**Who needs it and why**

A supplier of lock modules sells to a large door manufacturer and renegotiates prices yearly. It needs a geared micro stepper motor that slides over the lock's spindle and turns it.

**Targets**
- 50,000 units a year. Complete cost under 7 dollars, with room to fall.
- 0.18 N m at the spindle in normal running, 0.3 N m briefly against a stiff bolt or end stop.
- One turn in 25 s or less, in either direction. Two turns at most per operation, then power off.
- With the power off, hold 0.3 N m.
- Survive an occasional turn by emergency key.
- 30,000 operations.
- Lost motion at the spindle under 8 degrees in total. There is no budget for a position sensor.
- Mass under 50 g.

**Room in the door**
- Round the spindle: a 32 mm circle.
- To one side: a strip 18 mm high, centred on the spindle. Overall length is 60 mm at most, without leads.
- Along the spindle: 17 mm over everything.

**What it fits**
- A double-D spindle, 10 mm across the arcs and 8 mm across the flats, which passes right through.
- Two jaws in the lock's case, 12.6 mm apart and centred on the strip, 15 to 17 mm from the spindle's axis. They keep the unit from turning.
- The lock's controller: 5 V, 3.3 W, two bridges limited to 0.33 A each.
- A four-way header with 1.25 mm pitch. Leads at least 70 mm long.

**Environment**
- Indoors, inside a door, 0 to 40 °C, with a little dust.
- Lead-free solder only.

**The maker**
- A builder of small geared motors. Its gear hobs start at module 0.3, and its plastic moulding can't fill walls of 0.3 mm.

---

**From the lock to a ratio**

One turn in 25 s is 14.4 degrees a second. At 0.18 N m that is under 0.05 W, so the difficulty is torque in a small space. A ten-pole rotor with two phases makes 20 steps a turn, 18 degrees each. At 800 pulses a second it runs at 2,400 rpm. I estimate 0.9 mN m from a motor 10 mm across at that rate.

The speed target caps the ratio at 800 x 18 / 14.4 = 1,000:1. With about 90% for each spur stage and 80% for a right-angle stage, five spur stages and the corner pass about 47%. The 0.3 N m target then needs at least 0.3 / (0.0009 x 0.47) = 709:1. I settle on 876:1, which gives 16.4 degrees a second and 0.0009 x 876 x 0.47 = 0.37 N m at pull-out, which I count as 0.36.

The jaws stand about 16 mm from the spindle, so at pull-out they push on the unit with 0.36 / 0.016 = 22 N. On a 6 mm lever and a section modulus of about 200 mm³ that makes 22 x 6 / 200 = 0.7 MPa, which is little for a zinc neck. The emergency key is harsher. I estimate that about 1 N m at the spindle drags the unpowered rotor round, and that load goes through every stage of the gearing.

**Getting round the corner**

A motor parallel to the spindle would need no corner, but gearbox and motor together are over 19 mm long and the room is 17 mm deep. They have to lie in the strip, square to the spindle.

A worm could turn the corner, but its axis must pass beside the hub. The spindle alone needs a hub of nearly 7 mm radius, so worm and motor would sit about 10 mm off centre. With a 5 mm motor radius that reaches 15 mm, and the strip ends at 9 mm. The motor's axis must therefore point straight at the spindle's, which leaves bevel gears or a crown wheel. Bevel gears need both members set along their axes. A crown wheel takes a plain spur pinion that can float endwise, so I choose that.

The crown has 51 teeth of module 0.4, between 9.9 and 11.0 mm radius, and meets a 12-tooth pinion: 4.25:1. It is one piece with the hub, pressed and sintered from steel powder, then hardened and ground. One pressing gives the teeth and the double-D bore, which helps the price. The bore is 10.3 mm across the arcs and 8.2 mm across the flats.

The hub runs directly in the housing's floor and in the cover, with 13.54 mm journals in 13.6 mm bores. A collar on the floor stops it one way and a shim under the cover the other, with 0.1 mm of end play. Tooth load pushes it onto the shim, so the crown's flanks are shaped for that position.

The housing is die-cast zinc. Milling it from solid would give the same shape, but not at this price. Casting asks for 1 degree of draft outside, 2 degrees inside and 0.4 mm radii round the cavity's floor. Machining is kept to the journal, collar, dowels, neck's end and pilot, rim slots, screw seats and screw holes, and to one relief: the bosses inside the rim are milled back to 11.3 mm radius, so the crown's 11.1 mm disc clears them by 0.2 mm. The cover is 0.8 mm stamped steel, centred by two dowels because it carries the hub's front journal.

**Five stages in 9.2 mm**

The spur gearbox must give 876 / 4.25 = 206:1. Four pairs of 9:34 would come close, at 204:1, but they put a nine-tooth pinion in the most loaded place. I use five stages: 12:25, 9:34, 12:35, 11:38 and 10:26.

A planetary train would fit too, but five stages with three planets each mean fifteen planets besides suns and rings. Spur gears on fixed pins need a motor pinion, four compound gears and a last wheel. The price decides for spur gears.

The modules are 0.15, and 0.2 in the last stage. Both lie below the hobs' range, so the gears are moulded from steel powder and sintered. All but the motor pinion are case-hardened. At pull-out the gearbox shaft carries 0.108 N m. On the last wheel that is 108 / 2.65 = 41 N. Over a 2 mm face, with a Lewis factor of 0.35, the root sees 41 / (2 x 0.2 x 0.35) = 290 MPa before any notch effect. The 38-tooth wheel before it is loaded a little harder: 16 N on a 0.95 mm face of module 0.15 gives 16 / (0.95 x 0.15 x 0.35) = 320 MPa.

Three stamped brass plates stand on two posts, in a frame 12 x 10 x 9.2 mm. The middle plate is cut away at one corner so that the second gear's long pinion can pass. The third gear turns on a pin in line with the output shaft, which folds the train back onto the centre line. A bronze bush 5.9 mm long carries the 3 mm shaft and also centres the gearbox in the neck. It ends 1.65 mm short of the middle of the crown's teeth, so the pinion overhangs little.

**A 10 mm motor without a barrel**

Each phase is a coil between a drawn steel cup and a stamped yoke, each with five claws. The claws stand at 2.7 mm radius round a 5 mm magnet, a gap of 0.2 mm. The same parts serve both phases: turned back to back, their claws fall 18 degrees apart.

A normal bobbin has a thin barrel, which won't fill here. I mould a single flange instead. The wire bonds to itself and polyimide tape lines the coil. With 180 turns of 0.1 mm wire at 24.4 mm a turn, the resistance is 0.0175 x 4.39 / 0.00785 = 9.8 ohm. At 0.33 A that takes 3.2 V cold and about 4.3 V at 105 °C, which leaves 0.7 V of the 5 V supply for the bridges. Whether the current still builds up fully at 800 pulses a second has to be tested with the torque.

The coil ends are wrapped on moulded-in pins and tinned. A small board on top joins these to four leads. Glue under the board takes the leads' pull, and the leads run 80 to 95 mm to a bought four-way plug.

**Putting it together**

The motor is built first. The posts are staked into the rear plate, which is then screwed to the motor's flange, and the flange covers those ends. Gears, middle plate and spacers follow from the front, greased as they go in. The front plate arrives with its bush and shaft, and the posts' front ends are staked last.

Two M1.6 screws hold the gearbox to the neck from inside the housing. Two slots in the rim, in line with them, let a straight 2 mm driver through. Then come hub, shim, cover and four screws. In service the cover opens, but gearbox and motor are changed as one unit.

**Against the brief**

- Running torque, 0.18 N m: half the estimated pull-out; to be tested, also at 0 °C, where the grease is stiffer.
- Brief torque, 0.3 N m: 0.36 N m estimated; to be tested. Tooth flanks are heavily loaded there, so it is for end stops only.
- Speed: 360 / 16.4 = 22 s a turn either way, against 25 s, provided the motor keeps step, which the torque test has to show.
- Two turns: to be tested. Both coils put in about 2.1 W cold, and more as they warm, for 44 s. I estimate 95 °C in the coil, and a 40 °C door is the hard case. Longer running isn't allowed.
- Holding unpowered: an estimated detent of 0.6 mN m x 876 = 0.53 N m before friction helps; to be tested.
- Emergency key: to be tested. 1 N m puts 96 N on the crown's teeth, or 96 / (1.1 x 0.4 x 0.35) = 620 MPa at their roots before any notch effect. A lock worked by key every day needs its own clutch, and so does this one if a tooth breaks.
- 30,000 operations: to be tested. I estimate about 1,700 MPa on the crown's flanks even at 0.18 N m, so their wear is the main doubt. Their life over 60,000 turns has to be worked out for sintered steel before release; broader teeth or a denser steel would ease it. The gearbox and rim slots are open, so dust can reach the grease. The gearbox needs a sleeve and the slots need plugs, which aren't in the model yet.
- Lost motion: missed at the limits of tolerance, and to be tested; up to about 7.8 degrees by the nominal sizes. The spindle in its bore takes 3.9, the crown 1.1, the jaws 0.7, the hub's sideways shift on the spindle up to 1.1, the gearbox with its bearing play about 0.7, and the hub's journals 0.3. The cast neck's ±0.2 mm can add 0.7, which makes 8.5 against 8, so its width needs a closer tolerance.
- Mass: met, about 40 g against 50 by estimate from the volumes.
- Room: met. The head is 28.5 mm across, against 32, and the unit 52.3 mm long, against 60. It is 15.3 mm deep from screw heads to hub end, against 17. In the strip it reaches 7.4 mm from the centre line, against 9 mm; the leads are flexible and have to be laid off to the rear.
- Spindle and supply: met, with 10.3 x 8.2 mm round 10 x 8, and 5 x 2 x 0.33 = 3.3 W at most.
- Header: four ways at 1.25 mm agree; the buyer has yet to confirm that it is a PicoBlade.
- Jaws: not met at every size. The neck is 12.4 mm wide at the cover and narrows with the draft, but at +0.2 mm it fills the 12.6 mm. The closer tolerance must cure this too.
- Leads: met, 80 to 95 mm against 70.
- Solder: met, tin-silver-copper.
- Cost: not costed; prices at 50,000 a year have to be obtained and set against 7 dollars before release. The casting, stamped plates, one-piece hub, spur train and missing sensor serve it.

Two more weak spots are mine. The gearbox screws hold in only 0.9 mm of brass and the motor screws in 1.0 mm of steel, so they are tightened to 0.06 and 0.04 N m, with thread lock.

design.py (build123d, millimetres) builds the pieces and their assembly, and ends with product, the parts list, where each made piece names the folder of its shop programs. Its other words: bodies: what moves as one, the first standing still; joins: how the copies of a body hold; joints: a tree, each at 0 in the pose drawn; couples: gears, screws, belts and cables; cables: drawn only; order: each copy with the way it comes from, and how far; show: about six seconds of the product at work; stands: false if it is held, hung or bolted down; mounted: what a wall, door or bench holds; set: formed after fitting; part_of: the larger machine; in_place: wound, tied or threaded where it sits; yearly: how many are made in a year; spec: the ratings, loads, sizes and flows of such a product; drives: what moves each axis; tools: tool points with their payload; tolerances: datums, sizes and fits that matter, by piece. Part 1 of 2:

FILE: design.py
"""CHF-GM29-10BY: 10 mm claw-pole stepper, five-stage spur gearbox and a right-angle head with a hollow output."""
import math

from build123d import *


# ---- Head: housing and cover. Own z points out of the cover; z = 0 is the cover's seat.
HEAD_R = 14.25
HEAD_DEPTH = 9.7
NECK_END, NECK_HALF = 17.0, 6.2
NOTCH_X, NOTCH_Y = 9.9, 6.8
NOTCH_R, SHOULDER_R, NECK_ROOT_R, LEDGE_R, NECK_END_R = 1.2, 2.0, 1.5, 0.4, 0.6
COVER_T = 0.8
BOLT_R = 12.75
RIM_SCREW_ANGLE = 126
NECK_SCREW_X, NECK_SCREW_Y = 15.0, 4.5
DOWEL_D, DOWEL_HOLE = 2.06, 2.1  # they centre the cover, which is the hub's front bearing
SLOT_W, SLOT_DEPTH, SLOT_R = 2.1, 6.1, 0.7  # they pass a 2 mm driver on the gearbox screws' axes
AXIS_DEPTH = 5.0
OUTER_DRAFT, INNER_DRAFT, CAST_R = 1.0, 2.0, 0.4
FLOOR_T = 1.5
CAVITY_R = 12.85
BOSS_R = 1.5  # round each rim screw and dowel
CROWN_ROOM_R, CROWN_ROOM_DEPTH, NARROW_X = 11.45, 3.3, 8.85
BOSS_RELIEF_R = 11.3  # the bosses are milled back in the journal's set-up, so that the crown's rim runs clear of them
LEAD_IN, SMALL_LEAD = 0.3, 0.15
SEAT_X, SEAT_HALF, SEAT_R = 9.0, 6.3, 2.0  # the milled flat under the gearbox screws' heads
COLLAR_D, COLLAR_H = 16.4, 0.6  # thrust collar on the floor
PILOT_D, PILOT_L = 6.2, 8.6  # takes the shaft bush and the crown pinion
THREAD_D, THREAD_PITCH, TAP_DRILL, CLEAR_D = 1.6, 0.35, 1.25, 1.8
TAP_DEPTH, TAP_HOLE_DEPTH = 3.8, 4.4

# ---- Output hub with its crown wheel, in the head's coordinates
JOURNAL_D, JOURNAL_PLAY = 13.6, 0.06
BORE_D, BORE_FLATS, BORE_R = 10.3, 8.2, 0.6  # takes a 10 x 8 double-D spindle
BORE_LEAD, RIM_LEAD = 0.4, 0.25
FLATS_ANGLE = 40
HUB_PROUD = 0.5
HUB_L = 14.5  # it stands out behind the housing
BARREL_D = 16.0
SHIM_BORE, SHIM_D, SHIM_T = 14.0, 20.0, 0.2  # DIN 988, picked from 0.1 to 0.3 to set the end play
END_PLAY = 0.1  # the collar keeps the crown's mesh from closing; under load the teeth push the hub onto its shim
CROWN_M, CROWN_TEETH, CROWN_PINION_TEETH, CROWN_SHIFT = 0.4, 51, 12, 0.3
CROWN_IN, CROWN_OUT, CROWN_DISC_R = 9.9, 11.0, 11.1
CROWN_BACKLASH = 0.1  # with the hub on its collar
CROWN_END_RELIEF = 0.005  # the flanks are crowned along the tooth

# ---- Spur gearbox. Own x and y lie across it; own z runs from its mounting face to the motor.
BOX_W, BOX_H, BOX_L, BOX_R = 10.0, 12.0, 9.2, 1.0
FRONT_T = 0.9
PLATE_T = 0.8
MIDDLE_AT = 5.2
STEP_X, STEP_Y = 0.4, 1.5  # the middle plate's cut-away corner
MOUNT_Y = 4.5  # GM12 (N20) face: two M1.6 at 9 mm, tapped in the bare plate
MOTOR_SCREW_Y = 4.0
POST_X, POST_Y, POST_D = 3.3, 4.0, 2.7
STEM_D, STEM_HOLE, SPACER_BORE, STAKE_D = 1.58, 1.6, 1.65, 2.3
FINE_M, LAST_M, PRESSURE_ANGLE = 0.15, 0.2, 20  # finer than the hobs go, so the gears are moulded from powder
# Each stage: module, the pinion's and the wheel's teeth, and their profile shifts
STAGES = [(FINE_M, 12, 25, 0.35, -0.35), (FINE_M, 9, 34, 0.45, -0.45), (FINE_M, 12, 35, 0.35, -0.35), (FINE_M, 11, 38, 0.4, -0.4), (LAST_M, 10, 26, 0.35, 0.05)]
ADDENDUM, DEDENDUM, TIP_LAND = 1.0, 1.25, 0.4  # in modules; a tip is cut back until it is this wide
BACKLASH = 0.03
SECOND_ANGLE = 123
FOURTH_ANGLE = -56
# Where each gear's steps begin and end along the gearbox
MOTOR_PINION = (7.35, 8.55)
FIRST_PINION, FIRST_WHEEL = (6.15, 7.3), (7.3, 8.1)
SECOND_PINION, SECOND_WHEEL = (3.5, 6.25), (6.25, 7.0)
THIRD_PINION, THIRD_WHEEL = (3.2, 4.45), (4.45, 5.05)
FOURTH_PINION, FOURTH_WHEEL = (1.05, 3.25), (3.25, 4.2)
SHAFT_WHEEL, SEAT_SQUARE = (1.05, 3.05), 2.3
GEAR_FLOAT, GEAR_BOSS_D, NOSE_L = 0.05, 1.6, 0.1  # each gear thrusts on a plain nose in front and a boss behind
SMALL_PIN_D, PIN_D, PIN_SHOULDER_D, PIN_LEAD = 0.6, 0.8, 1.1, 0.1
RUN_PLAY, GLUE_PLAY = 0.03, 0.06
SLIP, GRIP, SMALL_GRIP = 0.02, 0.02, 0.01
SHAFT_D, SHAFT_FLAT, SHAFT_OUT, SOCKET_L = 3.0, 2.5, 7.7, 3.3  # GM12 D shaft; its socket carries the third gear's pin
BUSH_SEAT_D, BUSH_NOSE, BUSH_IN = 4.0, 4.9, 0.1
CROWN_PINION_W = 2.5

# ---- Motor
FLANGE_T, FLANGE_CUT = 1.2, 1.5
CAN_D, CUP_L, IRON_T, CUP_R = 10.0, 4.5, 0.4, 0.4
END_T = 0.5
SEAM_GAP, LUG_FROM = 0.3, 1.0  # the cups bear on the yokes' lugs and are welded to them; these show in the seam above this height
KEY_W, KEY_PLAY = 2.0, 0.05  # a third lug underneath keeps the cups square and clocks the yoke
CLAWS = 5  # ten poles, 18 degree steps
CLAW_R, CLAW_BEND, CLAW_H = 2.7, 0.2, 2.65
CLAW_ROOT_W, CLAW_TIP_W = 1.4, 0.4
WINDOW_R, YOKE_PLAY, LUG_INSET = 3.55, 0.02, 0.1
BOBBIN_BORE, BOBBIN_D, BOBBIN_LEAD = 6.5, 9.0, 0.1
GATE_FLAT_X = 4.1  # keeps the gate's stub off the cup; the winding arbor's nest fills it out and drives by it
TAPE_T, COIL_PLAY = 0.06, 0.1  # a barrel and outer flange of 0.3 don't fill: the winding bonds itself, and tape lines it instead
COIL_D, WIRE_D, TURNS = 8.9, 0.1, 180  # nine layers of 20, 0.125 over the enamel
BLOCK_W, BLOCK_L, BLOCK_TOP, RIB_W = 4.4, 1.35, 5.25, 0.45  # the block ends flush with the flange, clear of the winding room
TERMINAL_D, TERMINAL_L, TERMINAL_FOOT, TERMINAL_X, TERMINAL_Z = 0.4, 3.6, 3.75, 1.2, 0.9
WRAP_D, WRAP_AT, WRAP_L = 0.7, 5.4, 0.45  # four turns of the winding's end, tinned to the pin under the board
MAGNET_D, MAGNET_L = 5.0, 7.2
ROTOR_D, ROTOR_L = 1.0, 13.4  # its rear end stays inside the rear bush
ROTOR_BUSH_D, ROTOR_BUSH_L, ROTOR_FLANGE_D, ROTOR_FLANGE_T = 3.0, 1.6, 4.0, 0.5
WASHER_D, WASHER_BORE, WASHER_T = 2.5, 1.05, 0.25

# ---- Board, leads and plug. The board's origin lies over the motor's seam.
BOARD_FRONT, BOARD_BACK, BOARD_W, BOARD_T, BOARD_CUT = 2.1, 4.3, 6.4, 0.6, 0.4
BOARD_UNDER = 5.9  # above the motor's axis, on the bobbins' ribs
LEAD_ROW, LEAD_PITCH = 3.1, 1.35
PAD_HOLE, PAD_D, PIN_PAD_D = 0.7, 1.1, 1.2
LAP_L, LAP_H = 1.4, 0.4  # each lead's stripped end lies straight along its pad, under the board
CAN_TAPE_AT, CAN_TAPE_L, CAN_TAPE_W = 2.2, 1.8, 5.2
SOLDER_H = 0.8
LEAD_D = 0.8
GLUE_W, GLUE_FROM, GLUE_R = 6.0, 1.8, 0.5  # the fillet of adhesive under the board's rear end
PLUG_W, PLUG_L, PLUG_H, PLUG_PITCH = 6.75, 3.95, 3.2, 1.25  # Molex PicoBlade 51021-0400
PLUG_AT, PLUG_TURN = (47, 16, 21.5), -30
# Each lead's colour, and its loop from the board to the plug
LEADS = {
    "#7d4238": [(40.9, 4.4, 22.1), (44, 4.5, 26.1), (49, 6, 31), (51.5, 7, 39.5), (50, 7, 43.8), (45.5, 6.5, 45), (38.5, 5.5, 42.4), (34, 5.5, 36.5), (32.5, 7, 30), (33, 9, 25.3), (37.5, 12, 22.5)],
    "black": [(41.8, 5.8, 23.2), (46.4, 6.5, 28), (49.7, 8.1, 35.5), (50, 8.5, 42.5), (45.5, 7.5, 45.6), (37.8, 5.8, 43), (32.9, 5.9, 36.5), (30.5, 6.2, 30.5), (31.5, 8, 25), (36.5, 10.5, 22.2)],
    "white": [(43.5, 7.2, 23), (48.1, 9.9, 28.5), (49.5, 11, 35.5), (46.7, 9.3, 42.4), (40, 7, 45.2), (32.7, 4.1, 41.7), (29.5, 3.5, 35.5), (29, 4, 29.5), (31.8, 5.8, 24.3), (38.5, 9.8, 22.3)],
    "#d8281e": [(44.5, 8.9, 22.5), (48.9, 9.3, 28), (50.2, 10, 34.5), (47.9, 9.5, 42.5), (42.6, 9, 45.3), (32.7, 5.1, 42.2), (27.2, 2.3, 35.6), (26.9, 3.3, 29.4), (29.2, 4.6, 24.5), (36.9, 8.4, 21.7)],
}


def polar(r, degrees):
    return (r * math.cos(math.radians(degrees)), r * math.sin(math.radians(degrees)))


# ---- Sizes that follow from those above
CENTRES = [module * (pinion + wheel) / 2 for module, pinion, wheel, *_ in STAGES[:4]]  # the last stage is shifted out to the fourth's
FIRST_ANGLE = SECOND_ANGLE + math.degrees(math.acos((CENTRES[0] ** 2 + CENTRES[2] ** 2 - CENTRES[1] ** 2) / (2 * CENTRES[0] * CENTRES[2])))
FIRST_PIN, SECOND_PIN, FOURTH_AXLE = polar(CENTRES[0], FIRST_ANGLE), polar(CENTRES[2], SECOND_ANGLE), polar(CENTRES[3], FOURTH_ANGLE)
POSTS = [(-POST_X, -POST_Y), (POST_X, POST_Y)]
MOUNTS = [(0, MOUNT_Y), (0, -MOUNT_Y)]
MOTOR_SCREWS = [(0, MOTOR_SCREW_Y), (0, -MOTOR_SCREW_Y)]
DOWELS = [(0, BOLT_R), (0, -BOLT_R)]
RIM_SCREWS = [polar(BOLT_R, RIM_SCREW_ANGLE), polar(BOLT_R, -RIM_SCREW_ANGLE)]
COVER_SCREWS = RIM_SCREWS + [(NECK_SCREW_X, NECK_SCREW_Y), (NECK_SCREW_X, -NECK_SCREW_Y)]
FLOOR_AT = FLOOR_T - HEAD_DEPTH
COLLAR_AT = FLOOR_AT + COLLAR_H
CROWN_PITCH_H = CROWN_M * (CROWN_PINION_TEETH / 2 + CROWN_SHIFT)
CROWN_TIP_AT, CROWN_ROOT_AT = CROWN_PITCH_H - CROWN_M - AXIS_DEPTH, CROWN_PITCH_H + 1.25 * CROWN_M - AXIS_DEPTH
MOTOR_PINION_BORE, SMALL_GEAR_BORE, GEAR_BORE = ROTOR_D - GRIP, SMALL_PIN_D + RUN_PLAY, PIN_D + RUN_PLAY
MIDDLE_BACK, REAR_AT = MIDDLE_AT + PLATE_T, BOX_L - PLATE_T
SHOULDER_AT = SECOND_PINION[0] - NOSE_L - GEAR_FLOAT
CAN_AT = BOX_L + FLANGE_T
SEAM_AT = CAN_AT + CUP_L
CAN_END = SEAM_AT + CUP_L
BLOCK_NOTCH_W, BLOCK_NOTCH_L = BLOCK_W + 0.3, BLOCK_L + 0.3
RIM_H, COIL_L = CUP_L - SEAM_GAP / 2, CUP_L - IRON_T - COIL_PLAY - TAPE_T - BLOCK_L
CUP_CLAWS_AT = 90 + 45 / CLAWS
YOKE_CLAWS_AT = 180 - CUP_CLAWS_AT - 180 / CLAWS
TERMINAL_PADS = [(x, y) for x in (-TERMINAL_Z, TERMINAL_Z) for y in (-TERMINAL_X, TERMINAL_X)]
LEAD_PADS = [(LEAD_ROW, (k - 1.5) * LEAD_PITCH) for k in range(4)]
ON_BASE = (Align.CENTER, Align.CENTER, Align.MIN)
HANGING = (Align.CENTER, Align.CENTER, Align.MAX)


def corner_near(sketch, x, y):
    return sketch.vertices().sort_by_distance((x, y, 0))[0]


def head_outline(neck_end=NECK_END):
    """The keyhole that housing and cover share, with the notch above the neck."""
    with BuildSketch() as outline:
        Circle(HEAD_R)
        Rectangle(neck_end, 2 * NECK_HALF, align=(Align.MIN, Align.CENTER))
        with Locations((NOTCH_X, NOTCH_Y)):
            Rectangle(HEAD_R, HEAD_R, align=(Align.MIN, Align.MIN), mode=Mode.SUBTRACT)
        fillet(corner_near(outline, NOTCH_X, NOTCH_Y), NOTCH_R)
        fillet(corner_near(outline, NOTCH_X, BOLT_R), SHOULDER_R)
        fillet(corner_near(outline, BOLT_R, -NECK_HALF), NECK_ROOT_R)
        fillet([corner_near(outline, BOLT_R, NECK_HALF), corner_near(outline, BOLT_R, NOTCH_Y)], LEDGE_R)
        fillet(outline.vertices().group_by(Axis.X)[-1], NECK_END_R)
    return outline.sketch


def drafted(outline, depth, angle, foot_r=0):
    """The outline at z = 0, sunk to this depth with its walls leaning in and its foot rounded."""
    with BuildPart() as body:
        extrude(outline, amount=depth, dir=(0, 0, -1))
        draft(body.faces() - body.faces().filter_by(Plane.XY), Plane.XY, -angle)
        if foot_r:
            fillet(body.faces().sort_by(Axis.Z)[0].edges(), foot_r)
    return body.part


def cavity_outline():
    """The room round the hub: round, with bosses in its wall, and flat toward the neck."""
    with BuildSketch() as room:
        Circle(CAVITY_R)
        with Locations(*RIM_SCREWS, *DOWELS):
            Circle(BOSS_R, mode=Mode.SUBTRACT)
        with Locations((NARROW_X, 0)):
            Rectangle(HEAD_R, 2 * HEAD_R, align=(Align.MIN, Align.CENTER), mode=Mode.SUBTRACT)
        fillet(room.vertices(), 2 * CAST_R)
    return room.sketch


def housing_outside(neck_end=NECK_END):
    with BuildPart() as outside:
        add(drafted(head_outline(neck_end + 1), HEAD_DEPTH, OUTER_DRAFT))
        split(bisect_by=Plane.YZ.offset(neck_end), keep=Keep.BOTTOM)
    return outside.part


def housing_room():
    """All that is cast hollow from the cover's side: the cavity, and the recess in the neck that the crown wheel sweeps."""
    with BuildPart() as room:
        add(drafted(cavity_outline(), -FLOOR_AT, INNER_DRAFT, CAST_R))
        with BuildSketch(mode=Mode.PRIVATE) as recess:
            Circle(CROWN_ROOM_R)
            with Locations((NARROW_X - 2, 0)):
                Rectangle(HEAD_R, 2 * HEAD_R, align=(Align.MIN, Align.CENTER), mode=Mode.INTERSECT)
        add(drafted(recess.sketch, CROWN_ROOM_DEPTH, INNER_DRAFT, CAST_R))
        with Locations((0, 0, FLOOR_AT)):
            Cone(COLLAR_D / 2 + 2 * COLLAR_H, COLLAR_D / 2, COLLAR_H, align=ON_BASE, mode=Mode.SUBTRACT)
    return room.part


def driver_slots(reach=HEAD_R):
    """Two slots in the rim, in line with the gearbox screws."""
    with BuildPart() as slots:
        with BuildSketch(Plane.YZ.offset(-reach)) as mouths:
            with Locations((MOUNT_Y, 0), (-MOUNT_Y, 0)):
                Rectangle(SLOT_W, SLOT_DEPTH, align=(Align.CENTER, Align.MAX))
            fillet(mouths.vertices().group_by(Axis.Y)[0], SLOT_R)
        extrude(amount=reach - CROWN_IN)
    return slots.part


def make_housing():
    with BuildPart() as housing:
        add(housing_outside())
        add(housing_room(), mode=Mode.SUBTRACT)
        add(driver_slots(), mode=Mode.SUBTRACT)
        Cylinder(BOSS_RELIEF_R, CROWN_ROOM_DEPTH, align=HANGING, mode=Mode.SUBTRACT)
        with BuildSketch():
            with Locations((SEAT_X - SEAT_R, 0)):
                SlotCenterToCenter(2 * SEAT_HALF, 2 * SEAT_R, rotation=90)
        extrude(amount=COLLAR_AT, mode=Mode.SUBTRACT)
        with Locations(*DOWELS):
            Cylinder(DOWEL_D / 2, COVER_T, align=ON_BASE)
        chamfer(housing.edges().group_by(Axis.Z)[-1], SMALL_LEAD)
        with Locations((0, 0, COLLAR_AT)):
            CounterSinkHole(JOURNAL_D / 2, JOURNAL_D / 2 + LEAD_IN, HEAD_DEPTH, 90)
        with Locations(*COVER_SCREWS):
            Hole(THREAD_D / 2, TAP_DEPTH)
            Hole(TAP_DRILL / 2, TAP_HOLE_DEPTH)
        with Locations(Plane((NECK_END, 0, -AXIS_DEPTH), x_dir=(0, 0, -1), z_dir=(1, 0, 0))):
            CounterSinkHole(PILOT_D / 2, PILOT_D / 2 + LEAD_IN, PILOT_L, 90)
            with Locations(*MOUNTS):
                Hole(CLEAR_D / 2, PILOT_L)
    return housing.part


def make_cover():
    with BuildPart() as cover:
        extrude(head_outline(), amount=COVER_T)
        Hole(JOURNAL_D / 2)
        with Locations(*DOWELS):
            Hole(DOWEL_HOLE / 2)
        with Locations(*COVER_SCREWS):
            Hole(CLEAR_D / 2)
    return cover.part


def involute(angle):
    return math.tan(angle) - angle


def half_tooth(module, teeth, shift, radius, thinned=0.0):
    """Half the angle, in radians, that a spur tooth spans at this radius."""
    alpha, pitch_r = math.radians(PRESSURE_ANGLE), module * teeth / 2
    thick = module * (math.pi / 2 + 2 * shift * math.tan(alpha)) - thinned
    return thick / (2 * pitch_r) + involute(alpha) - involute(math.acos(min(1, pitch_r * math.cos(alpha) / radius)))


def tip_radius(module, teeth, shift, thinned):
    radius = module * (teeth / 2 + shift + ADDENDUM)
    while 2 * radius * half_tooth(module, teeth, shift, radius, thinned) < TIP_LAND * module:
        radius -= module / 100
    return radius


def foot_radius(module, teeth, shift, thinned, root_r, base_r):
    """Where the flanks run into a fully rounded root: the circle that touches both of them and the root circle."""
    round_r = 0
    for _ in range(20):
        centre_r = root_r + round_r
        unwound = math.sqrt(max(centre_r ** 2 - base_r ** 2, 0))
        if unwound > round_r:
            round_r = base_r * (math.pi / teeth - half_tooth(module, teeth, shift, centre_r, thinned))
        else:
            round_r = centre_r * math.sin(math.pi / teeth - half_tooth(module, teeth, shift, base_r, thinned))
    return math.hypot(base_r, unwound - round_r) if unwound > round_r else math.sqrt(centre_r ** 2 - round_r ** 2)


def spur_outline(module, teeth, shift, thinned=BACKLASH / 2):
    """Involute teeth with round roots; the first tooth points along +x."""
    base_r, root_r = module * teeth / 2 * math.cos(math.radians(PRESSURE_ANGLE)), module * (teeth / 2 + shift - DEDENDUM)
    tip_r, foot_r = tip_radius(module, teeth, shift, thinned), foot_radius(module, teeth, shift, thinned, root_r, base_r)
    radial = base_r - foot_r > module / 10
    start_r = base_r if radial else foot_r
    flank = [(r, math.degrees(half_tooth(module, teeth, shift, r, thinned))) for r in (start_r, (start_r + tip_r) / 2, tip_r)]
    foot, step, edges = flank[0][1], 360 / teeth, []
    for at in (k * step for k in range(teeth)):
        rise, fall = [polar(r, at - half) for r, half in flank], [polar(r, at + half) for r, half in flank]
        edges += [Edge.make_three_point_arc(*rise), Edge.make_three_point_arc(*fall), Edge.make_line(rise[2], fall[2])]
        edges.append(Edge.make_three_point_arc(polar(foot_r, at + foot), polar(root_r, at + step / 2), polar(foot_r, at + step - foot)))
        if radial:
            edges += [Edge.make_line(polar(foot_r, at - foot), rise[0]), Edge.make_line(fall[0], polar(foot_r, at + foot))]
    return Face(Wire(edges))


def crown_tooth():
    """One face-gear tooth on +x. At each radius it is the rack that the pinion meets there, with the hub on its shim, so its flanks twist."""
    base_r = CROWN_M * CROWN_PINION_TEETH / 2 * math.cos(math.radians(PRESSURE_ANGLE))
    sections = []
    for r, relief in ((CROWN_IN, CROWN_END_RELIEF), ((CROWN_IN + CROWN_OUT) / 2, 0), (CROWN_OUT, CROWN_END_RELIEF)):
        rolling_r = r * CROWN_PINION_TEETH / CROWN_TEETH
        slope = math.tan(math.acos(base_r / rolling_r))
        gap = 2 * (rolling_r * half_tooth(CROWN_M, CROWN_PINION_TEETH, CROWN_SHIFT, rolling_r, -CROWN_BACKLASH / 2 - END_PLAY) + relief)
        tip, root = ((math.pi * r / CROWN_TEETH - gap / 2 + (z + END_PLAY + AXIS_DEPTH - rolling_r) * slope) for z in (CROWN_TIP_AT, CROWN_ROOT_AT))
        sections.append(Wire.make_polygon([(r, -root, CROWN_ROOT_AT), (r, -tip, CROWN_TIP_AT), (r, tip, CROWN_TIP_AT), (r, root, CROWN_ROOT_AT)]))
    return Solid.make_loft(sections)


def spindle_bore(grown=0.0):
    with BuildSketch() as bore:
        Circle(BORE_D / 2 + grown)
        Rectangle(2 * BORE_D, BORE_FLATS + 2 * grown, mode=Mode.INTERSECT)
        fillet([corner for corner in bore.vertices() if abs(corner.Y) > 1], BORE_R + grown)
    return bore.sketch


def make_output_hub(grinding_stock=0.0, chamfered=True):
    """The chamfers are cut after sintering, so that they run right out to the bore and the journals."""
    journal_r, front = (JOURNAL_D - JOURNAL_PLAY) / 2 + grinding_stock, COVER_T + HUB_PROUD
    back, shoulder, disc_back = front - HUB_L, COLLAR_AT - grinding_stock, -SHIM_T - END_PLAY
    with BuildPart() as hub:
        with BuildSketch(Plane.XZ):
            Polygon((0, back), (journal_r, back), (journal_r, shoulder), (BARREL_D / 2, shoulder), (BARREL_D / 2, CROWN_ROOT_AT), (CROWN_DISC_R, CROWN_ROOT_AT),
                    (CROWN_DISC_R, disc_back), (journal_r, disc_back), (journal_r, front), (0, front), align=None)
        revolve(axis=Axis.Z)
        if chamfered:
            rims = hub.edges().filter_by(GeomType.CIRCLE).sort_by(Axis.Z)
            chamfer([rims[0], rims[-1]], RIM_LEAD)
            for mouth, way in ((front, -1), (back, 1)):
                loft([Pos(0, 0, mouth) * spindle_bore(BORE_LEAD), Pos(0, 0, mouth + way * BORE_LEAD) * spindle_bore()], mode=Mode.SUBTRACT)
        extrude(spindle_bore(), amount=HUB_L, both=True, mode=Mode.SUBTRACT)
        with PolarLocations(0, CROWN_TEETH):
            add(crown_tooth())
    return hub.part


def ring(outer_d, inner_d, length):
    with BuildPart() as tube:
        with BuildSketch():
            Circle(outer_d / 2)
            Circle(inner_d / 2, mode=Mode.SUBTRACT)
        extrude(amount=length)
    return tube.part


def make_thrust_shim():
    return ring(SHIM_D, SHIM_BORE, SHIM_T)


def drill_plate(holes):
    for at, d in holes:
        with Locations(at):
            Hole(d / 2)


def stake_cone(z, way):
    """The countersink that a post's end is spread into; its mouth lies at z, and way points into the plate."""
    return Solid.make_cone(STAKE_D / 2, STEM_HOLE / 2, (STAKE_D - STEM_HOLE) / 2, Plane((0, 0, z), z_dir=(0, 0, way)))


def lead_in(holes, z, way):
    """Countersinks the holes that pins enter, on the face at z; way points into the plate."""
    for at, d in holes:
        with Locations(at):
            add(Solid.make_cone(d / 2 + PIN_LEAD, d / 2, PIN_LEAD, Plane((0, 0, z), z_dir=(0, 0, way))), mode=Mode.SUBTRACT)


POST_HOLES = [(at, STEM_HOLE) for at in POSTS]
FRONT_SEAT, REAR_PILOT = ((0, 0), BUSH_SEAT_D), ((0, 0), ROTOR_BUSH_D + RUN_PLAY)
FRONT_PIN_HOLES = [(SECOND_PIN, PIN_SHOULDER_D + SLIP), (FOURTH_AXLE, PIN_D + SLIP)]
MIDDLE_PIN_HOLES = [(FIRST_PIN, SMALL_PIN_D + SLIP), ((0, 0), PIN_D - GRIP), (FOURTH_AXLE, PIN_D - GRIP)]
REAR_PIN_HOLES = [(FIRST_PIN, SMALL_PIN_D - SMALL_GRIP), (SECOND_PIN, PIN_D - GRIP)]


def make_front_plate():
    with BuildPart() as plate:
        with BuildSketch():
            RectangleRounded(BOX_W, BOX_H, BOX_R)
        extrude(amount=FRONT_T)
        drill_plate([FRONT_SEAT, *POST_HOLES, *FRONT_PIN_HOLES, *((at, THREAD_D) for at in MOUNTS)])
        lead_in(FRONT_PIN_HOLES, FRONT_T, -1)
        with Locations(*POSTS):
            add(stake_cone(0, 1), mode=Mode.SUBTRACT)
    return plate.part


MIDDLE_CORNERS = [(-BOX_W / 2, -BOX_H / 2), (BOX_W / 2, -BOX_H / 2), (BOX_W / 2, BOX_H / 2), (STEP_X, BOX_H / 2), (STEP_X, STEP_Y), (-BOX_W / 2, STEP_Y)]


def make_middle_plate():
    with BuildPart() as plate:
        with BuildSketch() as blank:
            Polygon(*MIDDLE_CORNERS, align=None)
            fillet(blank.vertices(), BOX_R)
        extrude(amount=PLATE_T)
        drill_plate(POST_HOLES + MIDDLE_PIN_HOLES)
        lead_in(POST_HOLES + MIDDLE_PIN_HOLES, PLATE_T, -1)
    return plate.part


def make_rear_plate():
    with BuildPart() as plate:
        with BuildSketch():
            RectangleRounded(BOX_W, BOX_H, BOX_R)
        extrude(amount=PLATE_T)
        drill_plate([REAR_PILOT, *POST_HOLES, *REAR_PIN_HOLES, *((at, CLEAR_D) for at in MOTOR_SCREWS)])
        lead_in(REAR_PIN_HOLES, 0, 1)
        with Locations(*POSTS):
            add(stake_cone(PLATE_T, -1), mode=Mode.SUBTRACT)
    return plate.part


def make_post(staked=True):
    """Before staking, each end has a lead-in, and is longer by the metal that will fill its countersink."""
    chamfer_loss = math.pi * (STEM_D - 2 * LEAD_IN / 3) * LEAD_IN ** 2 / 2
    spare = 0 if staked else (stake_cone(0, 1).volume + chamfer_loss) / (math.pi * STEM_D ** 2 / 4) - (STAKE_D - STEM_HOLE) / 2
    with BuildPart() as post:
        with Locations((0, 0, -spare)):
            Cylinder(STEM_D / 2, BOX_L + 2 * spare, align=ON_BASE)
        if staked:
            add([stake_cone(0, 1), stake_cone(BOX_L, -1)])
        else:
            chamfer(post.edges().filter_by(GeomType.CIRCLE), LEAD_IN)
        with Locations((0, 0, MIDDLE_BACK)):
            Cylinder(POST_D / 2, REAR_AT - MIDDLE_BACK, align=ON_BASE)
    return post.part


def make_spacer():
    return ring(POST_D, SPACER_BORE, MIDDLE_AT - FRONT_T)


def make_shaft_bush():
    with BuildPart() as bush:
        Cylinder((PILOT_D - RUN_PLAY) / 2, BUSH_NOSE, align=HANGING)
        Cylinder((BUSH_SEAT_D + GRIP) / 2, FRONT_T + BUSH_IN, align=ON_BASE)
        ends = bush.edges().filter_by(GeomType.CIRCLE).group_by(Axis.Z)
        chamfer(ends[0], LEAD_IN)
        chamfer(ends[-1], SMALL_LEAD)
        Hole(SHAFT_D / 2)
    return bush.part


def make_gearbox_shaft():
    """The wheel sits on a square, against the shoulder that this leaves."""
    seat_from, seat_to = SHAFT_WHEEL
    with BuildPart() as shaft:
        with Locations((0, 0, seat_to)):
            Cylinder((SHAFT_D - RUN_PLAY) / 2, SHAFT_OUT + seat_to, align=HANGING)
        chamfer(shaft.edges().filter_by(GeomType.CIRCLE), LEAD_IN)
        with BuildSketch(Plane.XY.offset(seat_from)):
            Circle(SHAFT_D)
            Rectangle(SEAT_SQUARE, SEAT_SQUARE, mode=Mode.SUBTRACT)
        extrude(amount=seat_to - seat_from, mode=Mode.SUBTRACT)
        with Locations((0, 0, seat_to)):
            CounterSinkHole(GEAR_BORE / 2, GEAR_BORE / 2 + PIN_LEAD, SOCKET_L, 90)
        with Locations((SHAFT_FLAT - SHAFT_D / 2, 0, -BUSH_NOSE - END_PLAY)):
            Box(SHAFT_D, SHAFT_D, SHAFT_OUT, align=(Align.MIN, Align.CENTER, Align.MAX), mode=Mode.SUBTRACT)
    return shaft.part


def pinion_outline(stage):
    module, teeth, _, shift, _ = STAGES[stage]
    return spur_outline(module, teeth, shift)


def wheel_outline(stage):
    module, _, teeth, _, shift = STAGES[stage]
    return spur_outline(module, teeth, shift)


def compound_gear(stage, pinion_span, wheel_span, bore_d, plate_at):
    """The wheel of one stage and the pinion of the next. The nose lies inside the pinion's root, and the boss reaches to the plate behind."""
    module, teeth, _, shift, _ = STAGES[stage + 1]
    with BuildPart() as gear:
        for outline, (start, end) in ((pinion_outline(stage + 1), pinion_span), (wheel_outline(stage), wheel_span)):
            extrude(outline.moved(Pos(0, 0, start)), amount=end - start, dir=(0, 0, 1))
        with Locations((0, 0, pinion_span[0])):
            Cylinder(module * (teeth / 2 + shift - DEDENDUM) - SLIP, NOSE_L, align=HANGING)
        with Locations((0, 0, plate_at - GEAR_FLOAT)):
            Cylinder(GEAR_BOSS_D / 2, plate_at - GEAR_FLOAT - wheel_span[1], align=HANGING)
            CounterSinkHole(bore_d / 2, bore_d / 2 + SMALL_LEAD, BOX_L, 90)
    return gear.part


def make_motor_pinion():
    with BuildPart() as pinion:
        extrude(pinion_outline(0).moved(Pos(0, 0, MOTOR_PINION[0])), amount=MOTOR_PINION[1] - MOTOR_PINION[0], dir=(0, 0, 1))
        with Locations((0, 0, MOTOR_PINION[1])):
            CounterSinkHole(MOTOR_PINION_BORE / 2, MOTOR_PINION_BORE / 2 + PIN_LEAD, BOX_L, 90)
    return pinion.part


def make_first_gear():
    return compound_gear(0, FIRST_PINION, FIRST_WHEEL, SMALL_GEAR_BORE, REAR_AT)


def make_second_gear():
    return compound_gear(1, SECOND_PINION, SECOND_WHEEL, GEAR_BORE, REAR_AT - GEAR_FLOAT)


def make_third_gear():
    return compound_gear(2, THIRD_PINION, THIRD_WHEEL, GEAR_BORE, MIDDLE_AT)


def make_fourth_gear():
    return compound_gear(3, FOURTH_PINION, FOURTH_WHEEL, GEAR_BORE, MIDDLE_AT - GEAR_FLOAT)


def square_bore():
    with BuildSketch() as bore:
        Circle(SHAFT_D / 2)
        Rectangle(SEAT_SQUARE + RUN_PLAY, SEAT_SQUARE + RUN_PLAY, mode=Mode.INTERSECT)
    return bore.sketch


def make_shaft_wheel():
    """It slips onto the shaft's square, so that its rim carries no stress from a press fit."""
    front, back = SHAFT_WHEEL
    with BuildPart() as wheel:
        with BuildSketch(Plane.XY.offset(front)):
            add(wheel_outline(4))
            add(square_bore(), mode=Mode.SUBTRACT)
        extrude(amount=back - front)
    return wheel.part


def make_crown_pinion():
    with BuildPart() as pinion:
        extrude(spur_outline(CROWN_M, CROWN_PINION_TEETH, CROWN_SHIFT, CROWN_BACKLASH / 2), amount=CROWN_PINION_W, dir=(0, 0, 1))
        with BuildSketch():
            Circle((SHAFT_D - RUN_PLAY + GLUE_PLAY) / 2)
            with Locations((SHAFT_FLAT - SHAFT_D / 2 + GLUE_PLAY / 2, 0)):
                Rectangle(SHAFT_D, SHAFT_D, align=(Align.MIN, Align.CENTER), mode=Mode.SUBTRACT)
        extrude(amount=CROWN_PINION_W, mode=Mode.SUBTRACT)
    return pinion.part


def pin(d, length):
    with BuildPart() as rod:
        Cylinder(d / 2, length, align=ON_BASE)
        chamfer(rod.edges().filter_by(GeomType.CIRCLE), d / 4)
    return rod.part


def make_first_pin():
    return pin(SMALL_PIN_D, BOX_L - MIDDLE_AT)


def make_second_pin():
    """Its shoulder is the second gear's thrust face toward the head."""
    with BuildPart() as stepped:
        add(pin(PIN_SHOULDER_D, BOX_L))
        with BuildSketch(Plane.XY.offset(SHOULDER_AT)):
            Circle(PIN_SHOULDER_D)
            Circle(PIN_D / 2, mode=Mode.SUBTRACT)
        extrude(amount=BOX_L, mode=Mode.SUBTRACT)
    return stepped.part


def make_gear_pin():
    return pin(PIN_D, MIDDLE_BACK)


FLANGE_CORNERS = [(sx * x, sy * y) for sx, sy, order in ((1, 1, 1), (-1, 1, -1), (-1, -1, 1), (1, -1, -1))
                  for x, y in ((BOX_W / 2, BOX_H / 2 - FLANGE_CUT), (BOX_W / 2 - FLANGE_CUT, BOX_H / 2))[::order]]


def make_motor_flange():
    with BuildPart() as flange:
        with BuildSketch() as blank:
            Polygon(*FLANGE_CORNERS, align=None)
            fillet(blank.vertices(), FLANGE_T / 2)
        extrude(amount=FLANGE_T)
        drill_plate([((0, 0), ROTOR_BUSH_D - GRIP)] + [(at, THREAD_D) for at in MOTOR_SCREWS])
    return flange.part


def make_end_plate():
    return ring(CAN_D, ROTOR_BUSH_D - GRIP, END_T)


def claw():
    """One pole tooth on +x, bent up from the edge of the window."""
    bend_at, bend_top = CLAW_R + IRON_T + CLAW_BEND, IRON_T + CLAW_BEND
    with BuildPart() as tooth:
        with BuildSketch(Plane.XZ) as side:
            Polygon((CLAW_R, 0), (WINDOW_R, 0), (WINDOW_R, IRON_T), (CLAW_R + IRON_T, IRON_T), (CLAW_R + IRON_T, CLAW_H), (CLAW_R, CLAW_H), align=None)
            fillet(corner_near(side, CLAW_R + IRON_T, IRON_T), CLAW_BEND)
            fillet(corner_near(side, CLAW_R, 0), bend_top)
        extrude(amount=CLAW_ROOT_W / 2, both=True)
        with BuildSketch(Plane.YZ):
            half = [(CLAW_ROOT_W / 2, 0), (CLAW_ROOT_W / 2, bend_top), (CLAW_TIP_W / 2, CLAW_H)]
            Polygon(*half, *((-y, z) for y, z in half[::-1]), align=None)
        extrude(amount=bend_at + 1, mode=Mode.INTERSECT)
    return tooth.part


def make_stator_cup():
    with BuildPart() as cup:
        with BuildSketch(Plane.XZ) as wall:
            r = CAN_D / 2
            Polygon((WINDOW_R, 0), (r, 0), (r, RIM_H), (r - IRON_T, RIM_H), (r - IRON_T, IRON_T), (WINDOW_R, IRON_T), align=None)
            fillet(corner_near(wall, r - IRON_T, IRON_T), CUP_R)
            fillet(corner_near(wall, r, 0), CUP_R + IRON_T)
        revolve(axis=Axis.Z)
        with PolarLocations(0, CLAWS, CUP_CLAWS_AT):
            add(claw())
        with Locations((0, LUG_FROM, CUP_L)):
            Box(CAN_D, CAN_D, IRON_T, align=(Align.CENTER, Align.MIN, Align.MAX), mode=Mode.SUBTRACT)
        with Locations((0, -WINDOW_R, CUP_L)):
            Box(KEY_W + 2 * KEY_PLAY, CAN_D, IRON_T, align=(Align.CENTER, Align.MAX, Align.MAX), mode=Mode.SUBTRACT)
        with Locations((0, WINDOW_R, CUP_L)):
            Box(BLOCK_NOTCH_W, CAN_D, BLOCK_NOTCH_L, align=(Align.CENTER, Align.MIN, Align.MAX), mode=Mode.SUBTRACT)
    return cup.part


def yoke_outline():
    with BuildSketch() as outline:
        with Locations((0, LUG_FROM + 4 * KEY_PLAY)):
            Rectangle(CAN_D, CAN_D, align=(Align.CENTER, Align.MIN))
        Rectangle(KEY_W, CAN_D)
        Circle(CAN_D / 2 - LUG_INSET, mode=Mode.INTERSECT)
        Circle(CAN_D / 2 - IRON_T - YOKE_PLAY)
    return outline.sketch


def make_inner_yoke():
    with BuildPart() as yoke:
        extrude(yoke_outline(), amount=IRON_T)
        Hole(WINDOW_R)
        with PolarLocations(0, CLAWS, YOKE_CLAWS_AT):
            add(claw())
    return yoke.part


def make_bobbin():
    """z = 0 is the motor's seam. The flange lies on the inner yoke and holds the terminal pins; two ribs on its block carry the board."""
    with BuildPart() as bobbin:
        with Locations((0, 0, IRON_T)):
            Cylinder(BOBBIN_D / 2, BLOCK_L - IRON_T, align=ON_BASE)
        split(bisect_by=Plane.YZ.offset(GATE_FLAT_X), keep=Keep.BOTTOM)
        with Locations(Plane((0, 0, IRON_T), z_dir=(0, 0, -1))):
            CounterSinkHole(BOBBIN_BORE / 2, BOBBIN_BORE / 2 + BOBBIN_LEAD, BLOCK_L, 90)
        with BuildSketch(Plane.YZ):
            over_lug = CAN_D / 2 - LUG_INSET / 2
            Polygon((TERMINAL_FOOT, IRON_T), (over_lug, IRON_T), (over_lug, 0), (BOARD_UNDER, 0), (BOARD_UNDER, BLOCK_L), (TERMINAL_FOOT, BLOCK_L), align=None)
        extrude(amount=BLOCK_W / 2, both=True)
        with Locations((0, BLOCK_TOP, 0)):
            Box(BLOCK_W - 2 * RIB_W, CAN_D, CAN_D, align=(Align.CENTER, Align.MIN, Align.CENTER), mode=Mode.SUBTRACT)
        with BuildSketch(Plane.XZ.offset(-BLOCK_TOP)):
            with Locations((TERMINAL_X, TERMINAL_Z), (-TERMINAL_X, TERMINAL_Z)):
                Circle(TERMINAL_D / 2)
        extrude(amount=BLOCK_TOP - TERMINAL_FOOT, mode=Mode.SUBTRACT)
    return bobbin.part


def make_coil():
    return ring(COIL_D, BOBBIN_BORE + 2 * TAPE_T, COIL_L)


def make_coil_tape():
    """It lines the coil's bore, against the claws, and is folded over its free end."""
    with BuildPart() as tape:
        add(ring(COIL_D, BOBBIN_BORE, COIL_L + TAPE_T))
        add(make_coil(), mode=Mode.SUBTRACT)
    return tape.part


def make_terminal_pin():
    return pin(TERMINAL_D, TERMINAL_L)


def make_coil_solder():
    return ring(WRAP_D, TERMINAL_D, WRAP_L)


def make_rotor_shaft():
    return pin(ROTOR_D, ROTOR_L)


def make_rotor_magnet():
    return ring(MAGNET_D, ROTOR_D + RUN_PLAY, MAGNET_L)


def make_rotor_washer():
    return ring(WASHER_D, WASHER_BORE, WASHER_T)


def make_rotor_bush():
    with BuildPart() as bush:
        Cylinder(ROTOR_BUSH_D / 2, ROTOR_BUSH_L, align=HANGING)
        chamfer(bush.edges().sort_by(Axis.Z)[0], SMALL_LEAD)
        Cylinder(ROTOR_FLANGE_D / 2, ROTOR_FLANGE_T, align=ON_BASE)
        Hole((ROTOR_D + RUN_PLAY) / 2)
    return bush.part


BOARD_CORNERS = [(BOARD_CUT - BOARD_FRONT, -BOARD_W / 2), (BOARD_BACK, -BOARD_W / 2), (BOARD_BACK, BOARD_W / 2), (BOARD_CUT - BOARD_FRONT, BOARD_W / 2),
                 (-BOARD_FRONT, BOARD_W / 2 - BOARD_CUT), (-BOARD_FRONT, BOARD_CUT - BOARD_W / 2)]


def make_terminal_board():
    with BuildPart() as board:
        with BuildSketch():
            Polygon(*BOARD_CORNERS, align=None)
            with Locations(*TERMINAL_PADS, *LEAD_PADS):
                Circle(PAD_HOLE / 2, mode=Mode.SUBTRACT)
        extrude(amount=BOARD_T)
    return board.part


def make_pin_solder():
    with BuildPart() as joint:
        with BuildSketch(Plane.XZ):
            with BuildLine():
                Polyline((TERMINAL_D / 2 + 0.05, SOLDER_H), (TERMINAL_D / 2, SOLDER_H), (TERMINAL_D / 2, 0), (PIN_PAD_D / 2, 0))
                RadiusArc((PIN_PAD_D / 2, 0), (TERMINAL_D / 2 + 0.05, SOLDER_H), 2 * PAD_D)
            make_face()
        revolve(axis=Axis.Z)
    return joint.part


def make_lap_solder():
    """It beds a lead's stripped end on the underside of its pad."""
    with BuildPart() as lap:
        with BuildSketch():
            SlotOverall(LAP_L, PAD_D)
        extrude(amount=-LAP_H)
        fillet(lap.edges().group_by(Axis.Z)[0], LAP_H / 2)
    return lap.part


def make_lead_solder():
    with BuildPart() as joint:
        with Locations((0, 0, SOLDER_H - PAD_D / 2)):
            Sphere(PAD_D / 2)
        split(bisect_by=Plane.XY)
        Cylinder(PAD_HOLE / 2 - 0.01, BOARD_T, align=HANGING)
    return joint.part


def make_can_tape():
    """It insulates the can from the leads' joints. Own z runs along the motor."""
    with BuildPart() as tape:
        add(ring(CAN_D + 2 * TAPE_T, CAN_D, CAN_TAPE_L))
        Box(CAN_TAPE_W, CAN_D, CAN_TAPE_L, align=(Align.CENTER, Align.MIN, Align.MIN), mode=Mode.INTERSECT)
    return tape.part


def make_lead_glue():
    """It pots the joints under the board, and takes the leads' pull off the solder and the terminal pins."""
    with BuildPart() as glue:
        with BuildSketch():
            with Locations((GLUE_FROM, 0)):
                RectangleRounded(BOARD_BACK - GLUE_FROM, GLUE_W, GLUE_R, align=(Align.MIN, Align.CENTER))
        extrude(amount=-CAN_D / 2)
        with Locations((0, 0, -BOARD_UNDER)):
            Cylinder(CAN_D / 2, 2 * CAN_D, rotation=(0, 90, 0), mode=Mode.SUBTRACT)
        with Locations(Plane((CAN_TAPE_AT, 0, -BOARD_UNDER), x_dir=(0, 1, 0), z_dir=(1, 0, 0))):
            add(make_can_tape(), mode=Mode.SUBTRACT)
        with Locations(*LEAD_PADS):
            add(make_lap_solder(), mode=Mode.SUBTRACT)
        with BuildSketch(Plane.YZ.offset(LEAD_ROW)):
            with Locations(*((y, -LEAD_D / 2) for _, y in LEAD_PADS)):
                Circle(LEAD_D / 2 + 0.03)
        extrude(amount=BOARD_BACK, mode=Mode.SUBTRACT)
    return glue.part


def make_plug():
    """The leads enter at y = 0, and the header's pins at the far end; the ribs on top key it."""
    with BuildPart() as plug:
        Box(PLUG_W - 1.2, PLUG_L, PLUG_H, align=(Align.CENTER, Align.MIN, Align.CENTER))
        Box(PLUG_W, 0.8, PLUG_H, align=(Align.CENTER, Align.MIN, Align.CENTER))
        fillet(plug.edges().filter_by(Axis.Y).group_by(lambda edge: round(abs(edge.center().X), 2))[-1], 0.4)
        with BuildSketch(Plane.XZ):
            with Locations((0, PLUG_H / 2 - 0.25)), GridLocations(PLUG_PITCH, 0, 4, 1):
                Circle(0.55)
        extrude(amount=1 - PLUG_L)
        with GridLocations(PLUG_PITCH, 0, 4, 1):
            Box(1.0, 2 * 1.5, 1.6, mode=Mode.SUBTRACT)
            with Locations((0, PLUG_L, 0)):
                Box(0.5, 2 * 2.0, 0.6, mode=Mode.SUBTRACT)
    return plug.part


def pan_screw(length, head_d, head_h, recess_d, recess_depth):
    with BuildPart() as screw:
        with BuildSketch(Plane.XZ):
            with BuildLine():
                r = THREAD_D / 2
                Polyline((recess_d / 2.4, head_h), (0, head_h), (0, -length), (r - 0.2, -length), (r, 0.2 - length), (r, 0), (head_d / 2, 0), (head_d / 2, 0.45 * head_h))
                TangentArc((head_d / 2, 0.45 * head_h), (recess_d / 2.4, head_h), tangent=(0, 1))
            make_face()
        revolve(axis=Axis.Z)
        with BuildPart(mode=Mode.SUBTRACT):
            with BuildSketch(Plane.XY.offset(head_h)):
                Rectangle(recess_d, recess_d / 4)
                Rectangle(recess_d / 4, recess_d)
                Rectangle(recess_d / 2.2, recess_d / 2.2, rotation=45)
            extrude(amount=-recess_depth)
            with Locations((0, 0, head_h)):
                Cone(recess_d / 6, recess_d / 2, recess_depth, align=HANGING, mode=Mode.INTERSECT)
    return screw.part


def make_cover_screw():
    return pan_screw(4, 3.2, 1.3, 2.4, 1.1)  # ISO 7045 M1.6 x 4


def make_gearbox_screw():
    return pan_screw(10, 3.2, 1.3, 2.4, 1.1)  # ISO 7045 M1.6 x 10


def make_motor_screw():
    return pan_screw(1.8, 2.4, 0.5, 1.6, 0.7)  # JCIS 10-70 type 1, M1.6 x 1.8

def meshing_angle(known_angle, known_teeth, known_at, teeth, at):
    """The angle at which a gear at `at` falls into the teeth of one that is already placed."""
    line = math.degrees(math.atan2(at[1] - known_at[1], at[0] - known_at[0]))
    return line + 180 + (180 - (known_angle - line) * known_teeth) / teeth


# Tooth phases, from the hub back to the rotor
SHAFT_ANGLE = 180 + (180 - FLATS_ANGLE * CROWN_TEETH % 360) / CROWN_PINION_TEETH
AXLES = [(0, 0), FIRST_PIN, SECOND_PIN, (0, 0), FOURTH_AXLE, (0, 0)]
ANGLES = [SHAFT_ANGLE]
for stage in reversed(range(len(STAGES))):
    ANGLES.insert(0, meshing_angle(ANGLES[0], STAGES[stage][2], AXLES[stage + 1], STAGES[stage][1], AXLES[stage]))

HEAD = Location(Plane((0, COVER_T, HEAD_R), x_dir=(1, 0, 0), z_dir=(0, -1, 0)))
AXIS_Y = COVER_T + AXIS_DEPTH
BOX = Location(Plane((NECK_END, AXIS_Y, HEAD_R), x_dir=(0, 1, 0), z_dir=(1, 0, 0)))
FLIP = Rot(0, 180, 0)
SEAM = BOX * Pos(0, 0, SEAM_AT)
PHASES = [SEAM * FLIP, SEAM]
BOARD = Pos(NECK_END + SEAM_AT, AXIS_Y, HEAD_R + BOARD_UNDER)
PLUG = Pos(*PLUG_AT) * Rot(0, 0, PLUG_TURN)


def axle(k):
    return BOX * Pos(*AXLES[k]) * Rot(0, 0, ANGLES[k])


if __name__ == "__main__":
    cover_screw, gearbox_screw, motor_screw = make_cover_screw(), make_gearbox_screw(), make_motor_screw()
    post, spacer, cup, yoke, bobbin, coil = make_post(), make_spacer(), make_stator_cup(), make_inner_yoke(), make_bobbin(), make_coil()
    terminal, bush, washer, solder, blob = make_terminal_pin(), make_rotor_bush(), make_rotor_washer(), make_pin_solder(), make_lead_solder()
    gear_pin, tape, wrap, lap = make_gear_pin(), make_coil_tape(), make_coil_solder(), make_lap_solder()
    assembly = Compound(children=[
        HEAD * make_housing(),  # Housing-1
        HEAD * make_cover(),  # Cover-1
        *[HEAD * Pos(*at, COVER_T) * Rot(0, 0, turn) * cover_screw for at, turn in zip(COVER_SCREWS, (-12, 15, 0, 32))],  # Cover screw
        HEAD * Rot(0, 0, FLATS_ANGLE) * make_output_hub(),  # Output hub-1
        HEAD * Pos(0, 0, -SHIM_T) * make_thrust_shim(),  # Thrust shim-1
        axle(5) * Pos(0, 0, -BUSH_NOSE - END_PLAY) * Rot(180, 0, 0) * make_crown_pinion(),  # Crown pinion-1
        *[BOX * Pos(*at, SEAT_X - NECK_END) * FLIP * gearbox_screw for at in MOUNTS],  # Gearbox screw
        BOX * make_front_plate(),  # Front plate-1
        BOX * Pos(0, 0, MIDDLE_AT) * make_middle_plate(),  # Middle plate-1
        BOX * Pos(0, 0, REAR_AT) * make_rear_plate(),  # Rear plate-1
        *[BOX * Pos(*at) * post for at in POSTS],  # Post
        *[BOX * Pos(*at, FRONT_T) * spacer for at in POSTS],  # Spacer
        BOX * make_shaft_bush(),  # Shaft bush-1
        axle(5) * make_gearbox_shaft(),  # Gearbox shaft-1
        axle(5) * make_shaft_wheel(),  # Shaft wheel-1
        axle(4) * make_fourth_gear(),  # Fourth gear-1
        axle(3) * make_third_gear(),  # Third gear-1
        axle(2) * make_second_gear(),  # Second gear-1
        axle(1) * make_first_gear(),  # First gear-1
        axle(0) * make_motor_pinion(),  # Motor pinion-1
        BOX * Pos(*FIRST_PIN, MIDDLE_AT) * make_first_pin(),  # First gear pin-1
        BOX * Pos(*SECOND_PIN) * make_second_pin(),  # Second gear pin-1
        *[BOX * Pos(*at) * gear_pin for at in AXLES[3:5]],  # Gear pin
        *[BOX * Pos(*at, REAR_AT) * FLIP * motor_screw for at in MOTOR_SCREWS],  # Motor screw
        BOX * Pos(0, 0, BOX_L) * make_motor_flange(),  # Motor flange-1
        *[phase * Pos(0, 0, CUP_L) * FLIP * cup for phase in PHASES],  # Stator cup
        *[phase * yoke for phase in PHASES],  # Inner yoke
        *[phase * bobbin for phase in PHASES],  # Bobbin
        *[phase * Pos(0, 0, BLOCK_L) * coil for phase in PHASES],  # Stator coil
        *[phase * Pos(0, 0, BLOCK_L) * tape for phase in PHASES],  # Coil tape
        *[phase * Pos(x, TERMINAL_FOOT, TERMINAL_Z) * Rot(-90, 0, 0) * terminal for phase in PHASES for x in (-TERMINAL_X, TERMINAL_X)],  # Terminal pin
        *[phase * Pos(x, WRAP_AT, TERMINAL_Z) * Rot(-90, 0, 0) * wrap for phase in PHASES for x in (-TERMINAL_X, TERMINAL_X)],  # Coil solder
        BOX * Pos(0, 0, CAN_END) * make_end_plate(),  # End plate-1
        *[phase * Pos(0, 0, CUP_L) * FLIP * bush for phase in PHASES],  # Rotor bush
        *[phase * Pos(0, 0, MAGNET_L / 2) * washer for phase in PHASES],  # Rotor washer
        BOX * Pos(0, 0, MOTOR_PINION[0]) * make_rotor_shaft(),  # Rotor shaft-1
        SEAM * Pos(0, 0, -MAGNET_L / 2) * make_rotor_magnet(),  # Rotor magnet-1
        BOARD * make_terminal_board(),  # Terminal board-1
        *[BOARD * Pos(*at, BOARD_T) * solder for at in TERMINAL_PADS],  # Pin solder
        *[BOARD * Pos(*at, BOARD_T) * blob for at in LEAD_PADS],  # Lead solder
        *[BOARD * Pos(*at) * lap for at in LEAD_PADS],  # Lap solder
        SEAM * Pos(0, 0, CAN_TAPE_AT) * make_can_tape(),  # Can tape-1
        BOARD * make_lead_glue(),  # Lead glue-1
        PLUG * make_plug(),  # Plug-1
    ])


def copies(name, count):
    return [f"{name}-{k + 1}" for k in range(count)]


def made(name, material, finish):
    return {name: {"folder": name.lower().replace(" ", "_"), "material": material, "finish": finish}}


def screw(label, length, grams):
    return {"bought": label, "material": "steel", "finish": "nickel", "grams": grams,
            "threads": [{"male": True, "d": THREAD_D, "pitch": THREAD_PITCH, "from": [0, 0, 0], "to": [0, 0, -length]}]}


def spot(place, x=0, y=0, z=0):
    return list((place * Pos(x, y, z)).position)


def lead(k, colour, loop):
    """From its lap joint under the board, through the loop, into its cavity in the plug."""
    into = [*polar(1, PLUG_TURN + 90), 0]
    start, end = spot(BOARD, *LEAD_PADS[k], -LEAD_D / 2), spot(PLUG, (k - 1.5) * PLUG_PITCH, 1.5)
    points = [spot(BOARD, BOARD_BACK + 0.5, LEAD_PADS[k][1], -LEAD_D / 2), *loop, spot(PLUG, (k - 1.5) * PLUG_PITCH, -0.5)]
    ways = [[1, 0, 0], *(list((Vector(b) - Vector(a)).normalized()) for a, b in zip(points, points[2:])), into]
    return {"d": LEAD_D, "finish": f"{colour} plastic", "through": [["frame", start, [1, 0, 0]], *(["frame", list(p), w] for p, w in zip(points, ways)), ["frame", end, into]]}


def coil_end(phase, x):
    """A winding's end, up through the cup's notch and over the block into its soldered wrap on the terminal pin."""
    z, over = (BLOCK_L + BLOCK_NOTCH_L) / 2, WRAP_AT + WRAP_L / 2
    inward = list((phase * Pos(0, 0, -1)).position - phase.position)
    points = [(math.sqrt(COIL_D ** 2 / 4 - x ** 2), z, ABOVE), (over - 0.3, z, ABOVE), (over, z - 0.3, inward), (over, TERMINAL_Z + TERMINAL_D / 2, inward)]
    return {"d": WIRE_D, "finish": "copper", "through": [["frame", spot(phase, x, y, at), way] for y, at, way in points]}


def put(*names, way=None, travel=12):
    return {"put": list(names), **({"from": way, "travel": travel} if way else {})}


def phase_steps(k):
    # The coil is wound on a taped arbor, against the bobbin's flange, and each end is wrapped round its pin.
    # An iron at 380 C then burns the enamel off and tins the wrap, in under a second.
    return {"group": f"phase {k}", "steps": [put(f"Terminal pin-{2 * k - 1}", f"Terminal pin-{2 * k}"), put(f"Bobbin-{k}", way=BELOW, travel=4),
                                             *({"put": [f"{name}-{k}"], "in_place": "wound"} for name in ("Coil tape", "Stator coil")),
                                             put(f"Coil solder-{2 * k - 1}", f"Coil solder-{2 * k}", way=ABOVE, travel=3)]}


SOLDER = "solder Sn96.5Ag3Cu0.5, 217 C"
GEAR_STEEL = "case-hardening steel 16MnCr5"
HEAD_SIDE, MOTOR_SIDE, COVER_SIDE, ABOVE, BELOW = [-1, 0, 0], [1, 0, 0], [0, -1, 0], [0, 0, 1], [0, 0, -1]
# The gear train from the rotor on: each body, the copy that drives the next, and the copy that is driven
TRAIN = [("rotor", "Motor pinion-1", None), *((name.lower(), f"{name}-1", f"{name}-1") for name in ("First gear", "Second gear", "Third gear", "Fourth gear")),
         ("gearbox shaft", "Crown pinion-1", "Shaft wheel-1")]
RATIO = CROWN_TEETH / CROWN_PINION_TEETH * math.prod(wheel / pinion for _, pinion, wheel, *_ in STAGES)
PULSES, STEP_ANGLE = 800, 90 / CLAWS

product = {
    "name": "CHF-GM29-10BY right-angle micro stepper gearmotor with hollow output",
    "yearly": 50000,
    "pieces": {
        **made("Housing", "zinc", "#9c9c9f zinc"),
        **made("Cover", "steel DC01", "#c2d6e0 zinc steel"),
        **made("Output hub", "sintered steel", "#5a524d blackened steel"),
        **made("Crown pinion", GEAR_STEEL, "steel"),
        **made("Front plate", "brass C260", "brass"),
        **made("Middle plate", "brass C260", "brass"),
        **made("Rear plate", "brass C260", "brass"),
        "Post": {"folder": "post", "material": "brass C260", "finish": "brass", "set": True},
        **made("Spacer", "brass C360", "brass"),
        **made("Shaft bush", "phosphor bronze", "phosphor bronze"),
        **made("Gearbox shaft", "stainless steel 420", "stainless steel"),
        **made("Shaft wheel", GEAR_STEEL, "#66666a steel"),
        **made("Fourth gear", GEAR_STEEL, "#66666a steel"),
        **made("Third gear", GEAR_STEEL, "#66666a steel"),
        **made("Second gear", GEAR_STEEL, "#66666a steel"),
        **made("First gear", GEAR_STEEL, "#66666a steel"),
        **made("Motor pinion", GEAR_STEEL, "#66666a steel"),
        **made("First gear pin", "stainless steel 420", "stainless steel"),
        **made("Second gear pin", "stainless steel 420", "stainless steel"),
        **made("Gear pin", "stainless steel 420", "stainless steel"),
        **made("Motor flange", "steel DC01", "#aaaab0 nickel"),
        **made("Stator cup", "steel DC01", "nickel"),
        **made("Inner yoke", "steel DC01", "nickel"),
        **made("End plate", "steel DC01", "nickel"),
        **made("Bobbin", "PPS-GF40", "black plastic"),  # it melts at 280 C, and bears the tinning of its pins
        **made("Rotor shaft", "stainless steel 420", "stainless steel"),
        **made("Terminal board", "FR4", "#2e9a5c plastic"),
        "Cover screw": {"bought": "ISO7045 M1.6x4", "finish": "nickel"},
        "Gearbox screw": {"bought": "ISO7045 M1.6x10", "finish": "nickel"},
        "Motor screw": screw("precision pan head screw M1.6 x 1.8, cross recess, thread lock", 1.8, 0.04),
        "Thrust shim": {"bought": "shim ring 14 x 20 x 0.2, steel, DIN 988", "material": "steel", "finish": "steel", "grams": 0.25},
        "Rotor bush": {"bought": "flanged sintered bush 1 x 3 x 2.1, flange 4 x 0.5, oil-filled bronze", "material": "sintered bronze", "finish": "bronze", "grams": 0.1},
        "Rotor washer": {"bought": "PTFE thrust washer 1.05 x 2.5 x 0.25", "material": "PTFE", "finish": "white plastic", "grams": 0.002},
        "Stator coil": {"bought": f"self-bonding solderable enamelled copper wire {WIRE_D}, class 180, {TURNS} turns: stepper winding 10 ohm, 5 V 0.33 A",
                        "material": "copper", "finish": "copper", "grams": 0.33},
        "Coil tape": {"bought": f"polyimide insulating tape {TAPE_T}", "material": "polyimide", "finish": "#c8862a plastic", "grams": 0.007},
        "Rotor magnet": {"bought": "bonded neodymium ring magnet 5 x 1 x 7.2, ten poles", "material": "neodymium", "finish": "dark grey paint", "grams": 0.8},
        "Terminal pin": {"bought": f"tinned brass terminal pin {TERMINAL_D} x {TERMINAL_L}", "material": "brass", "finish": "tin", "grams": 0.004},
        "Coil solder": {"bought": SOLDER, "material": "tin", "finish": "tin", "grams": 0.001},
        "Pin solder": {"bought": SOLDER, "material": "tin", "finish": "tin", "grams": 0.002},
        "Lead solder": {"bought": SOLDER, "material": "tin", "finish": "tin", "grams": 0.006},
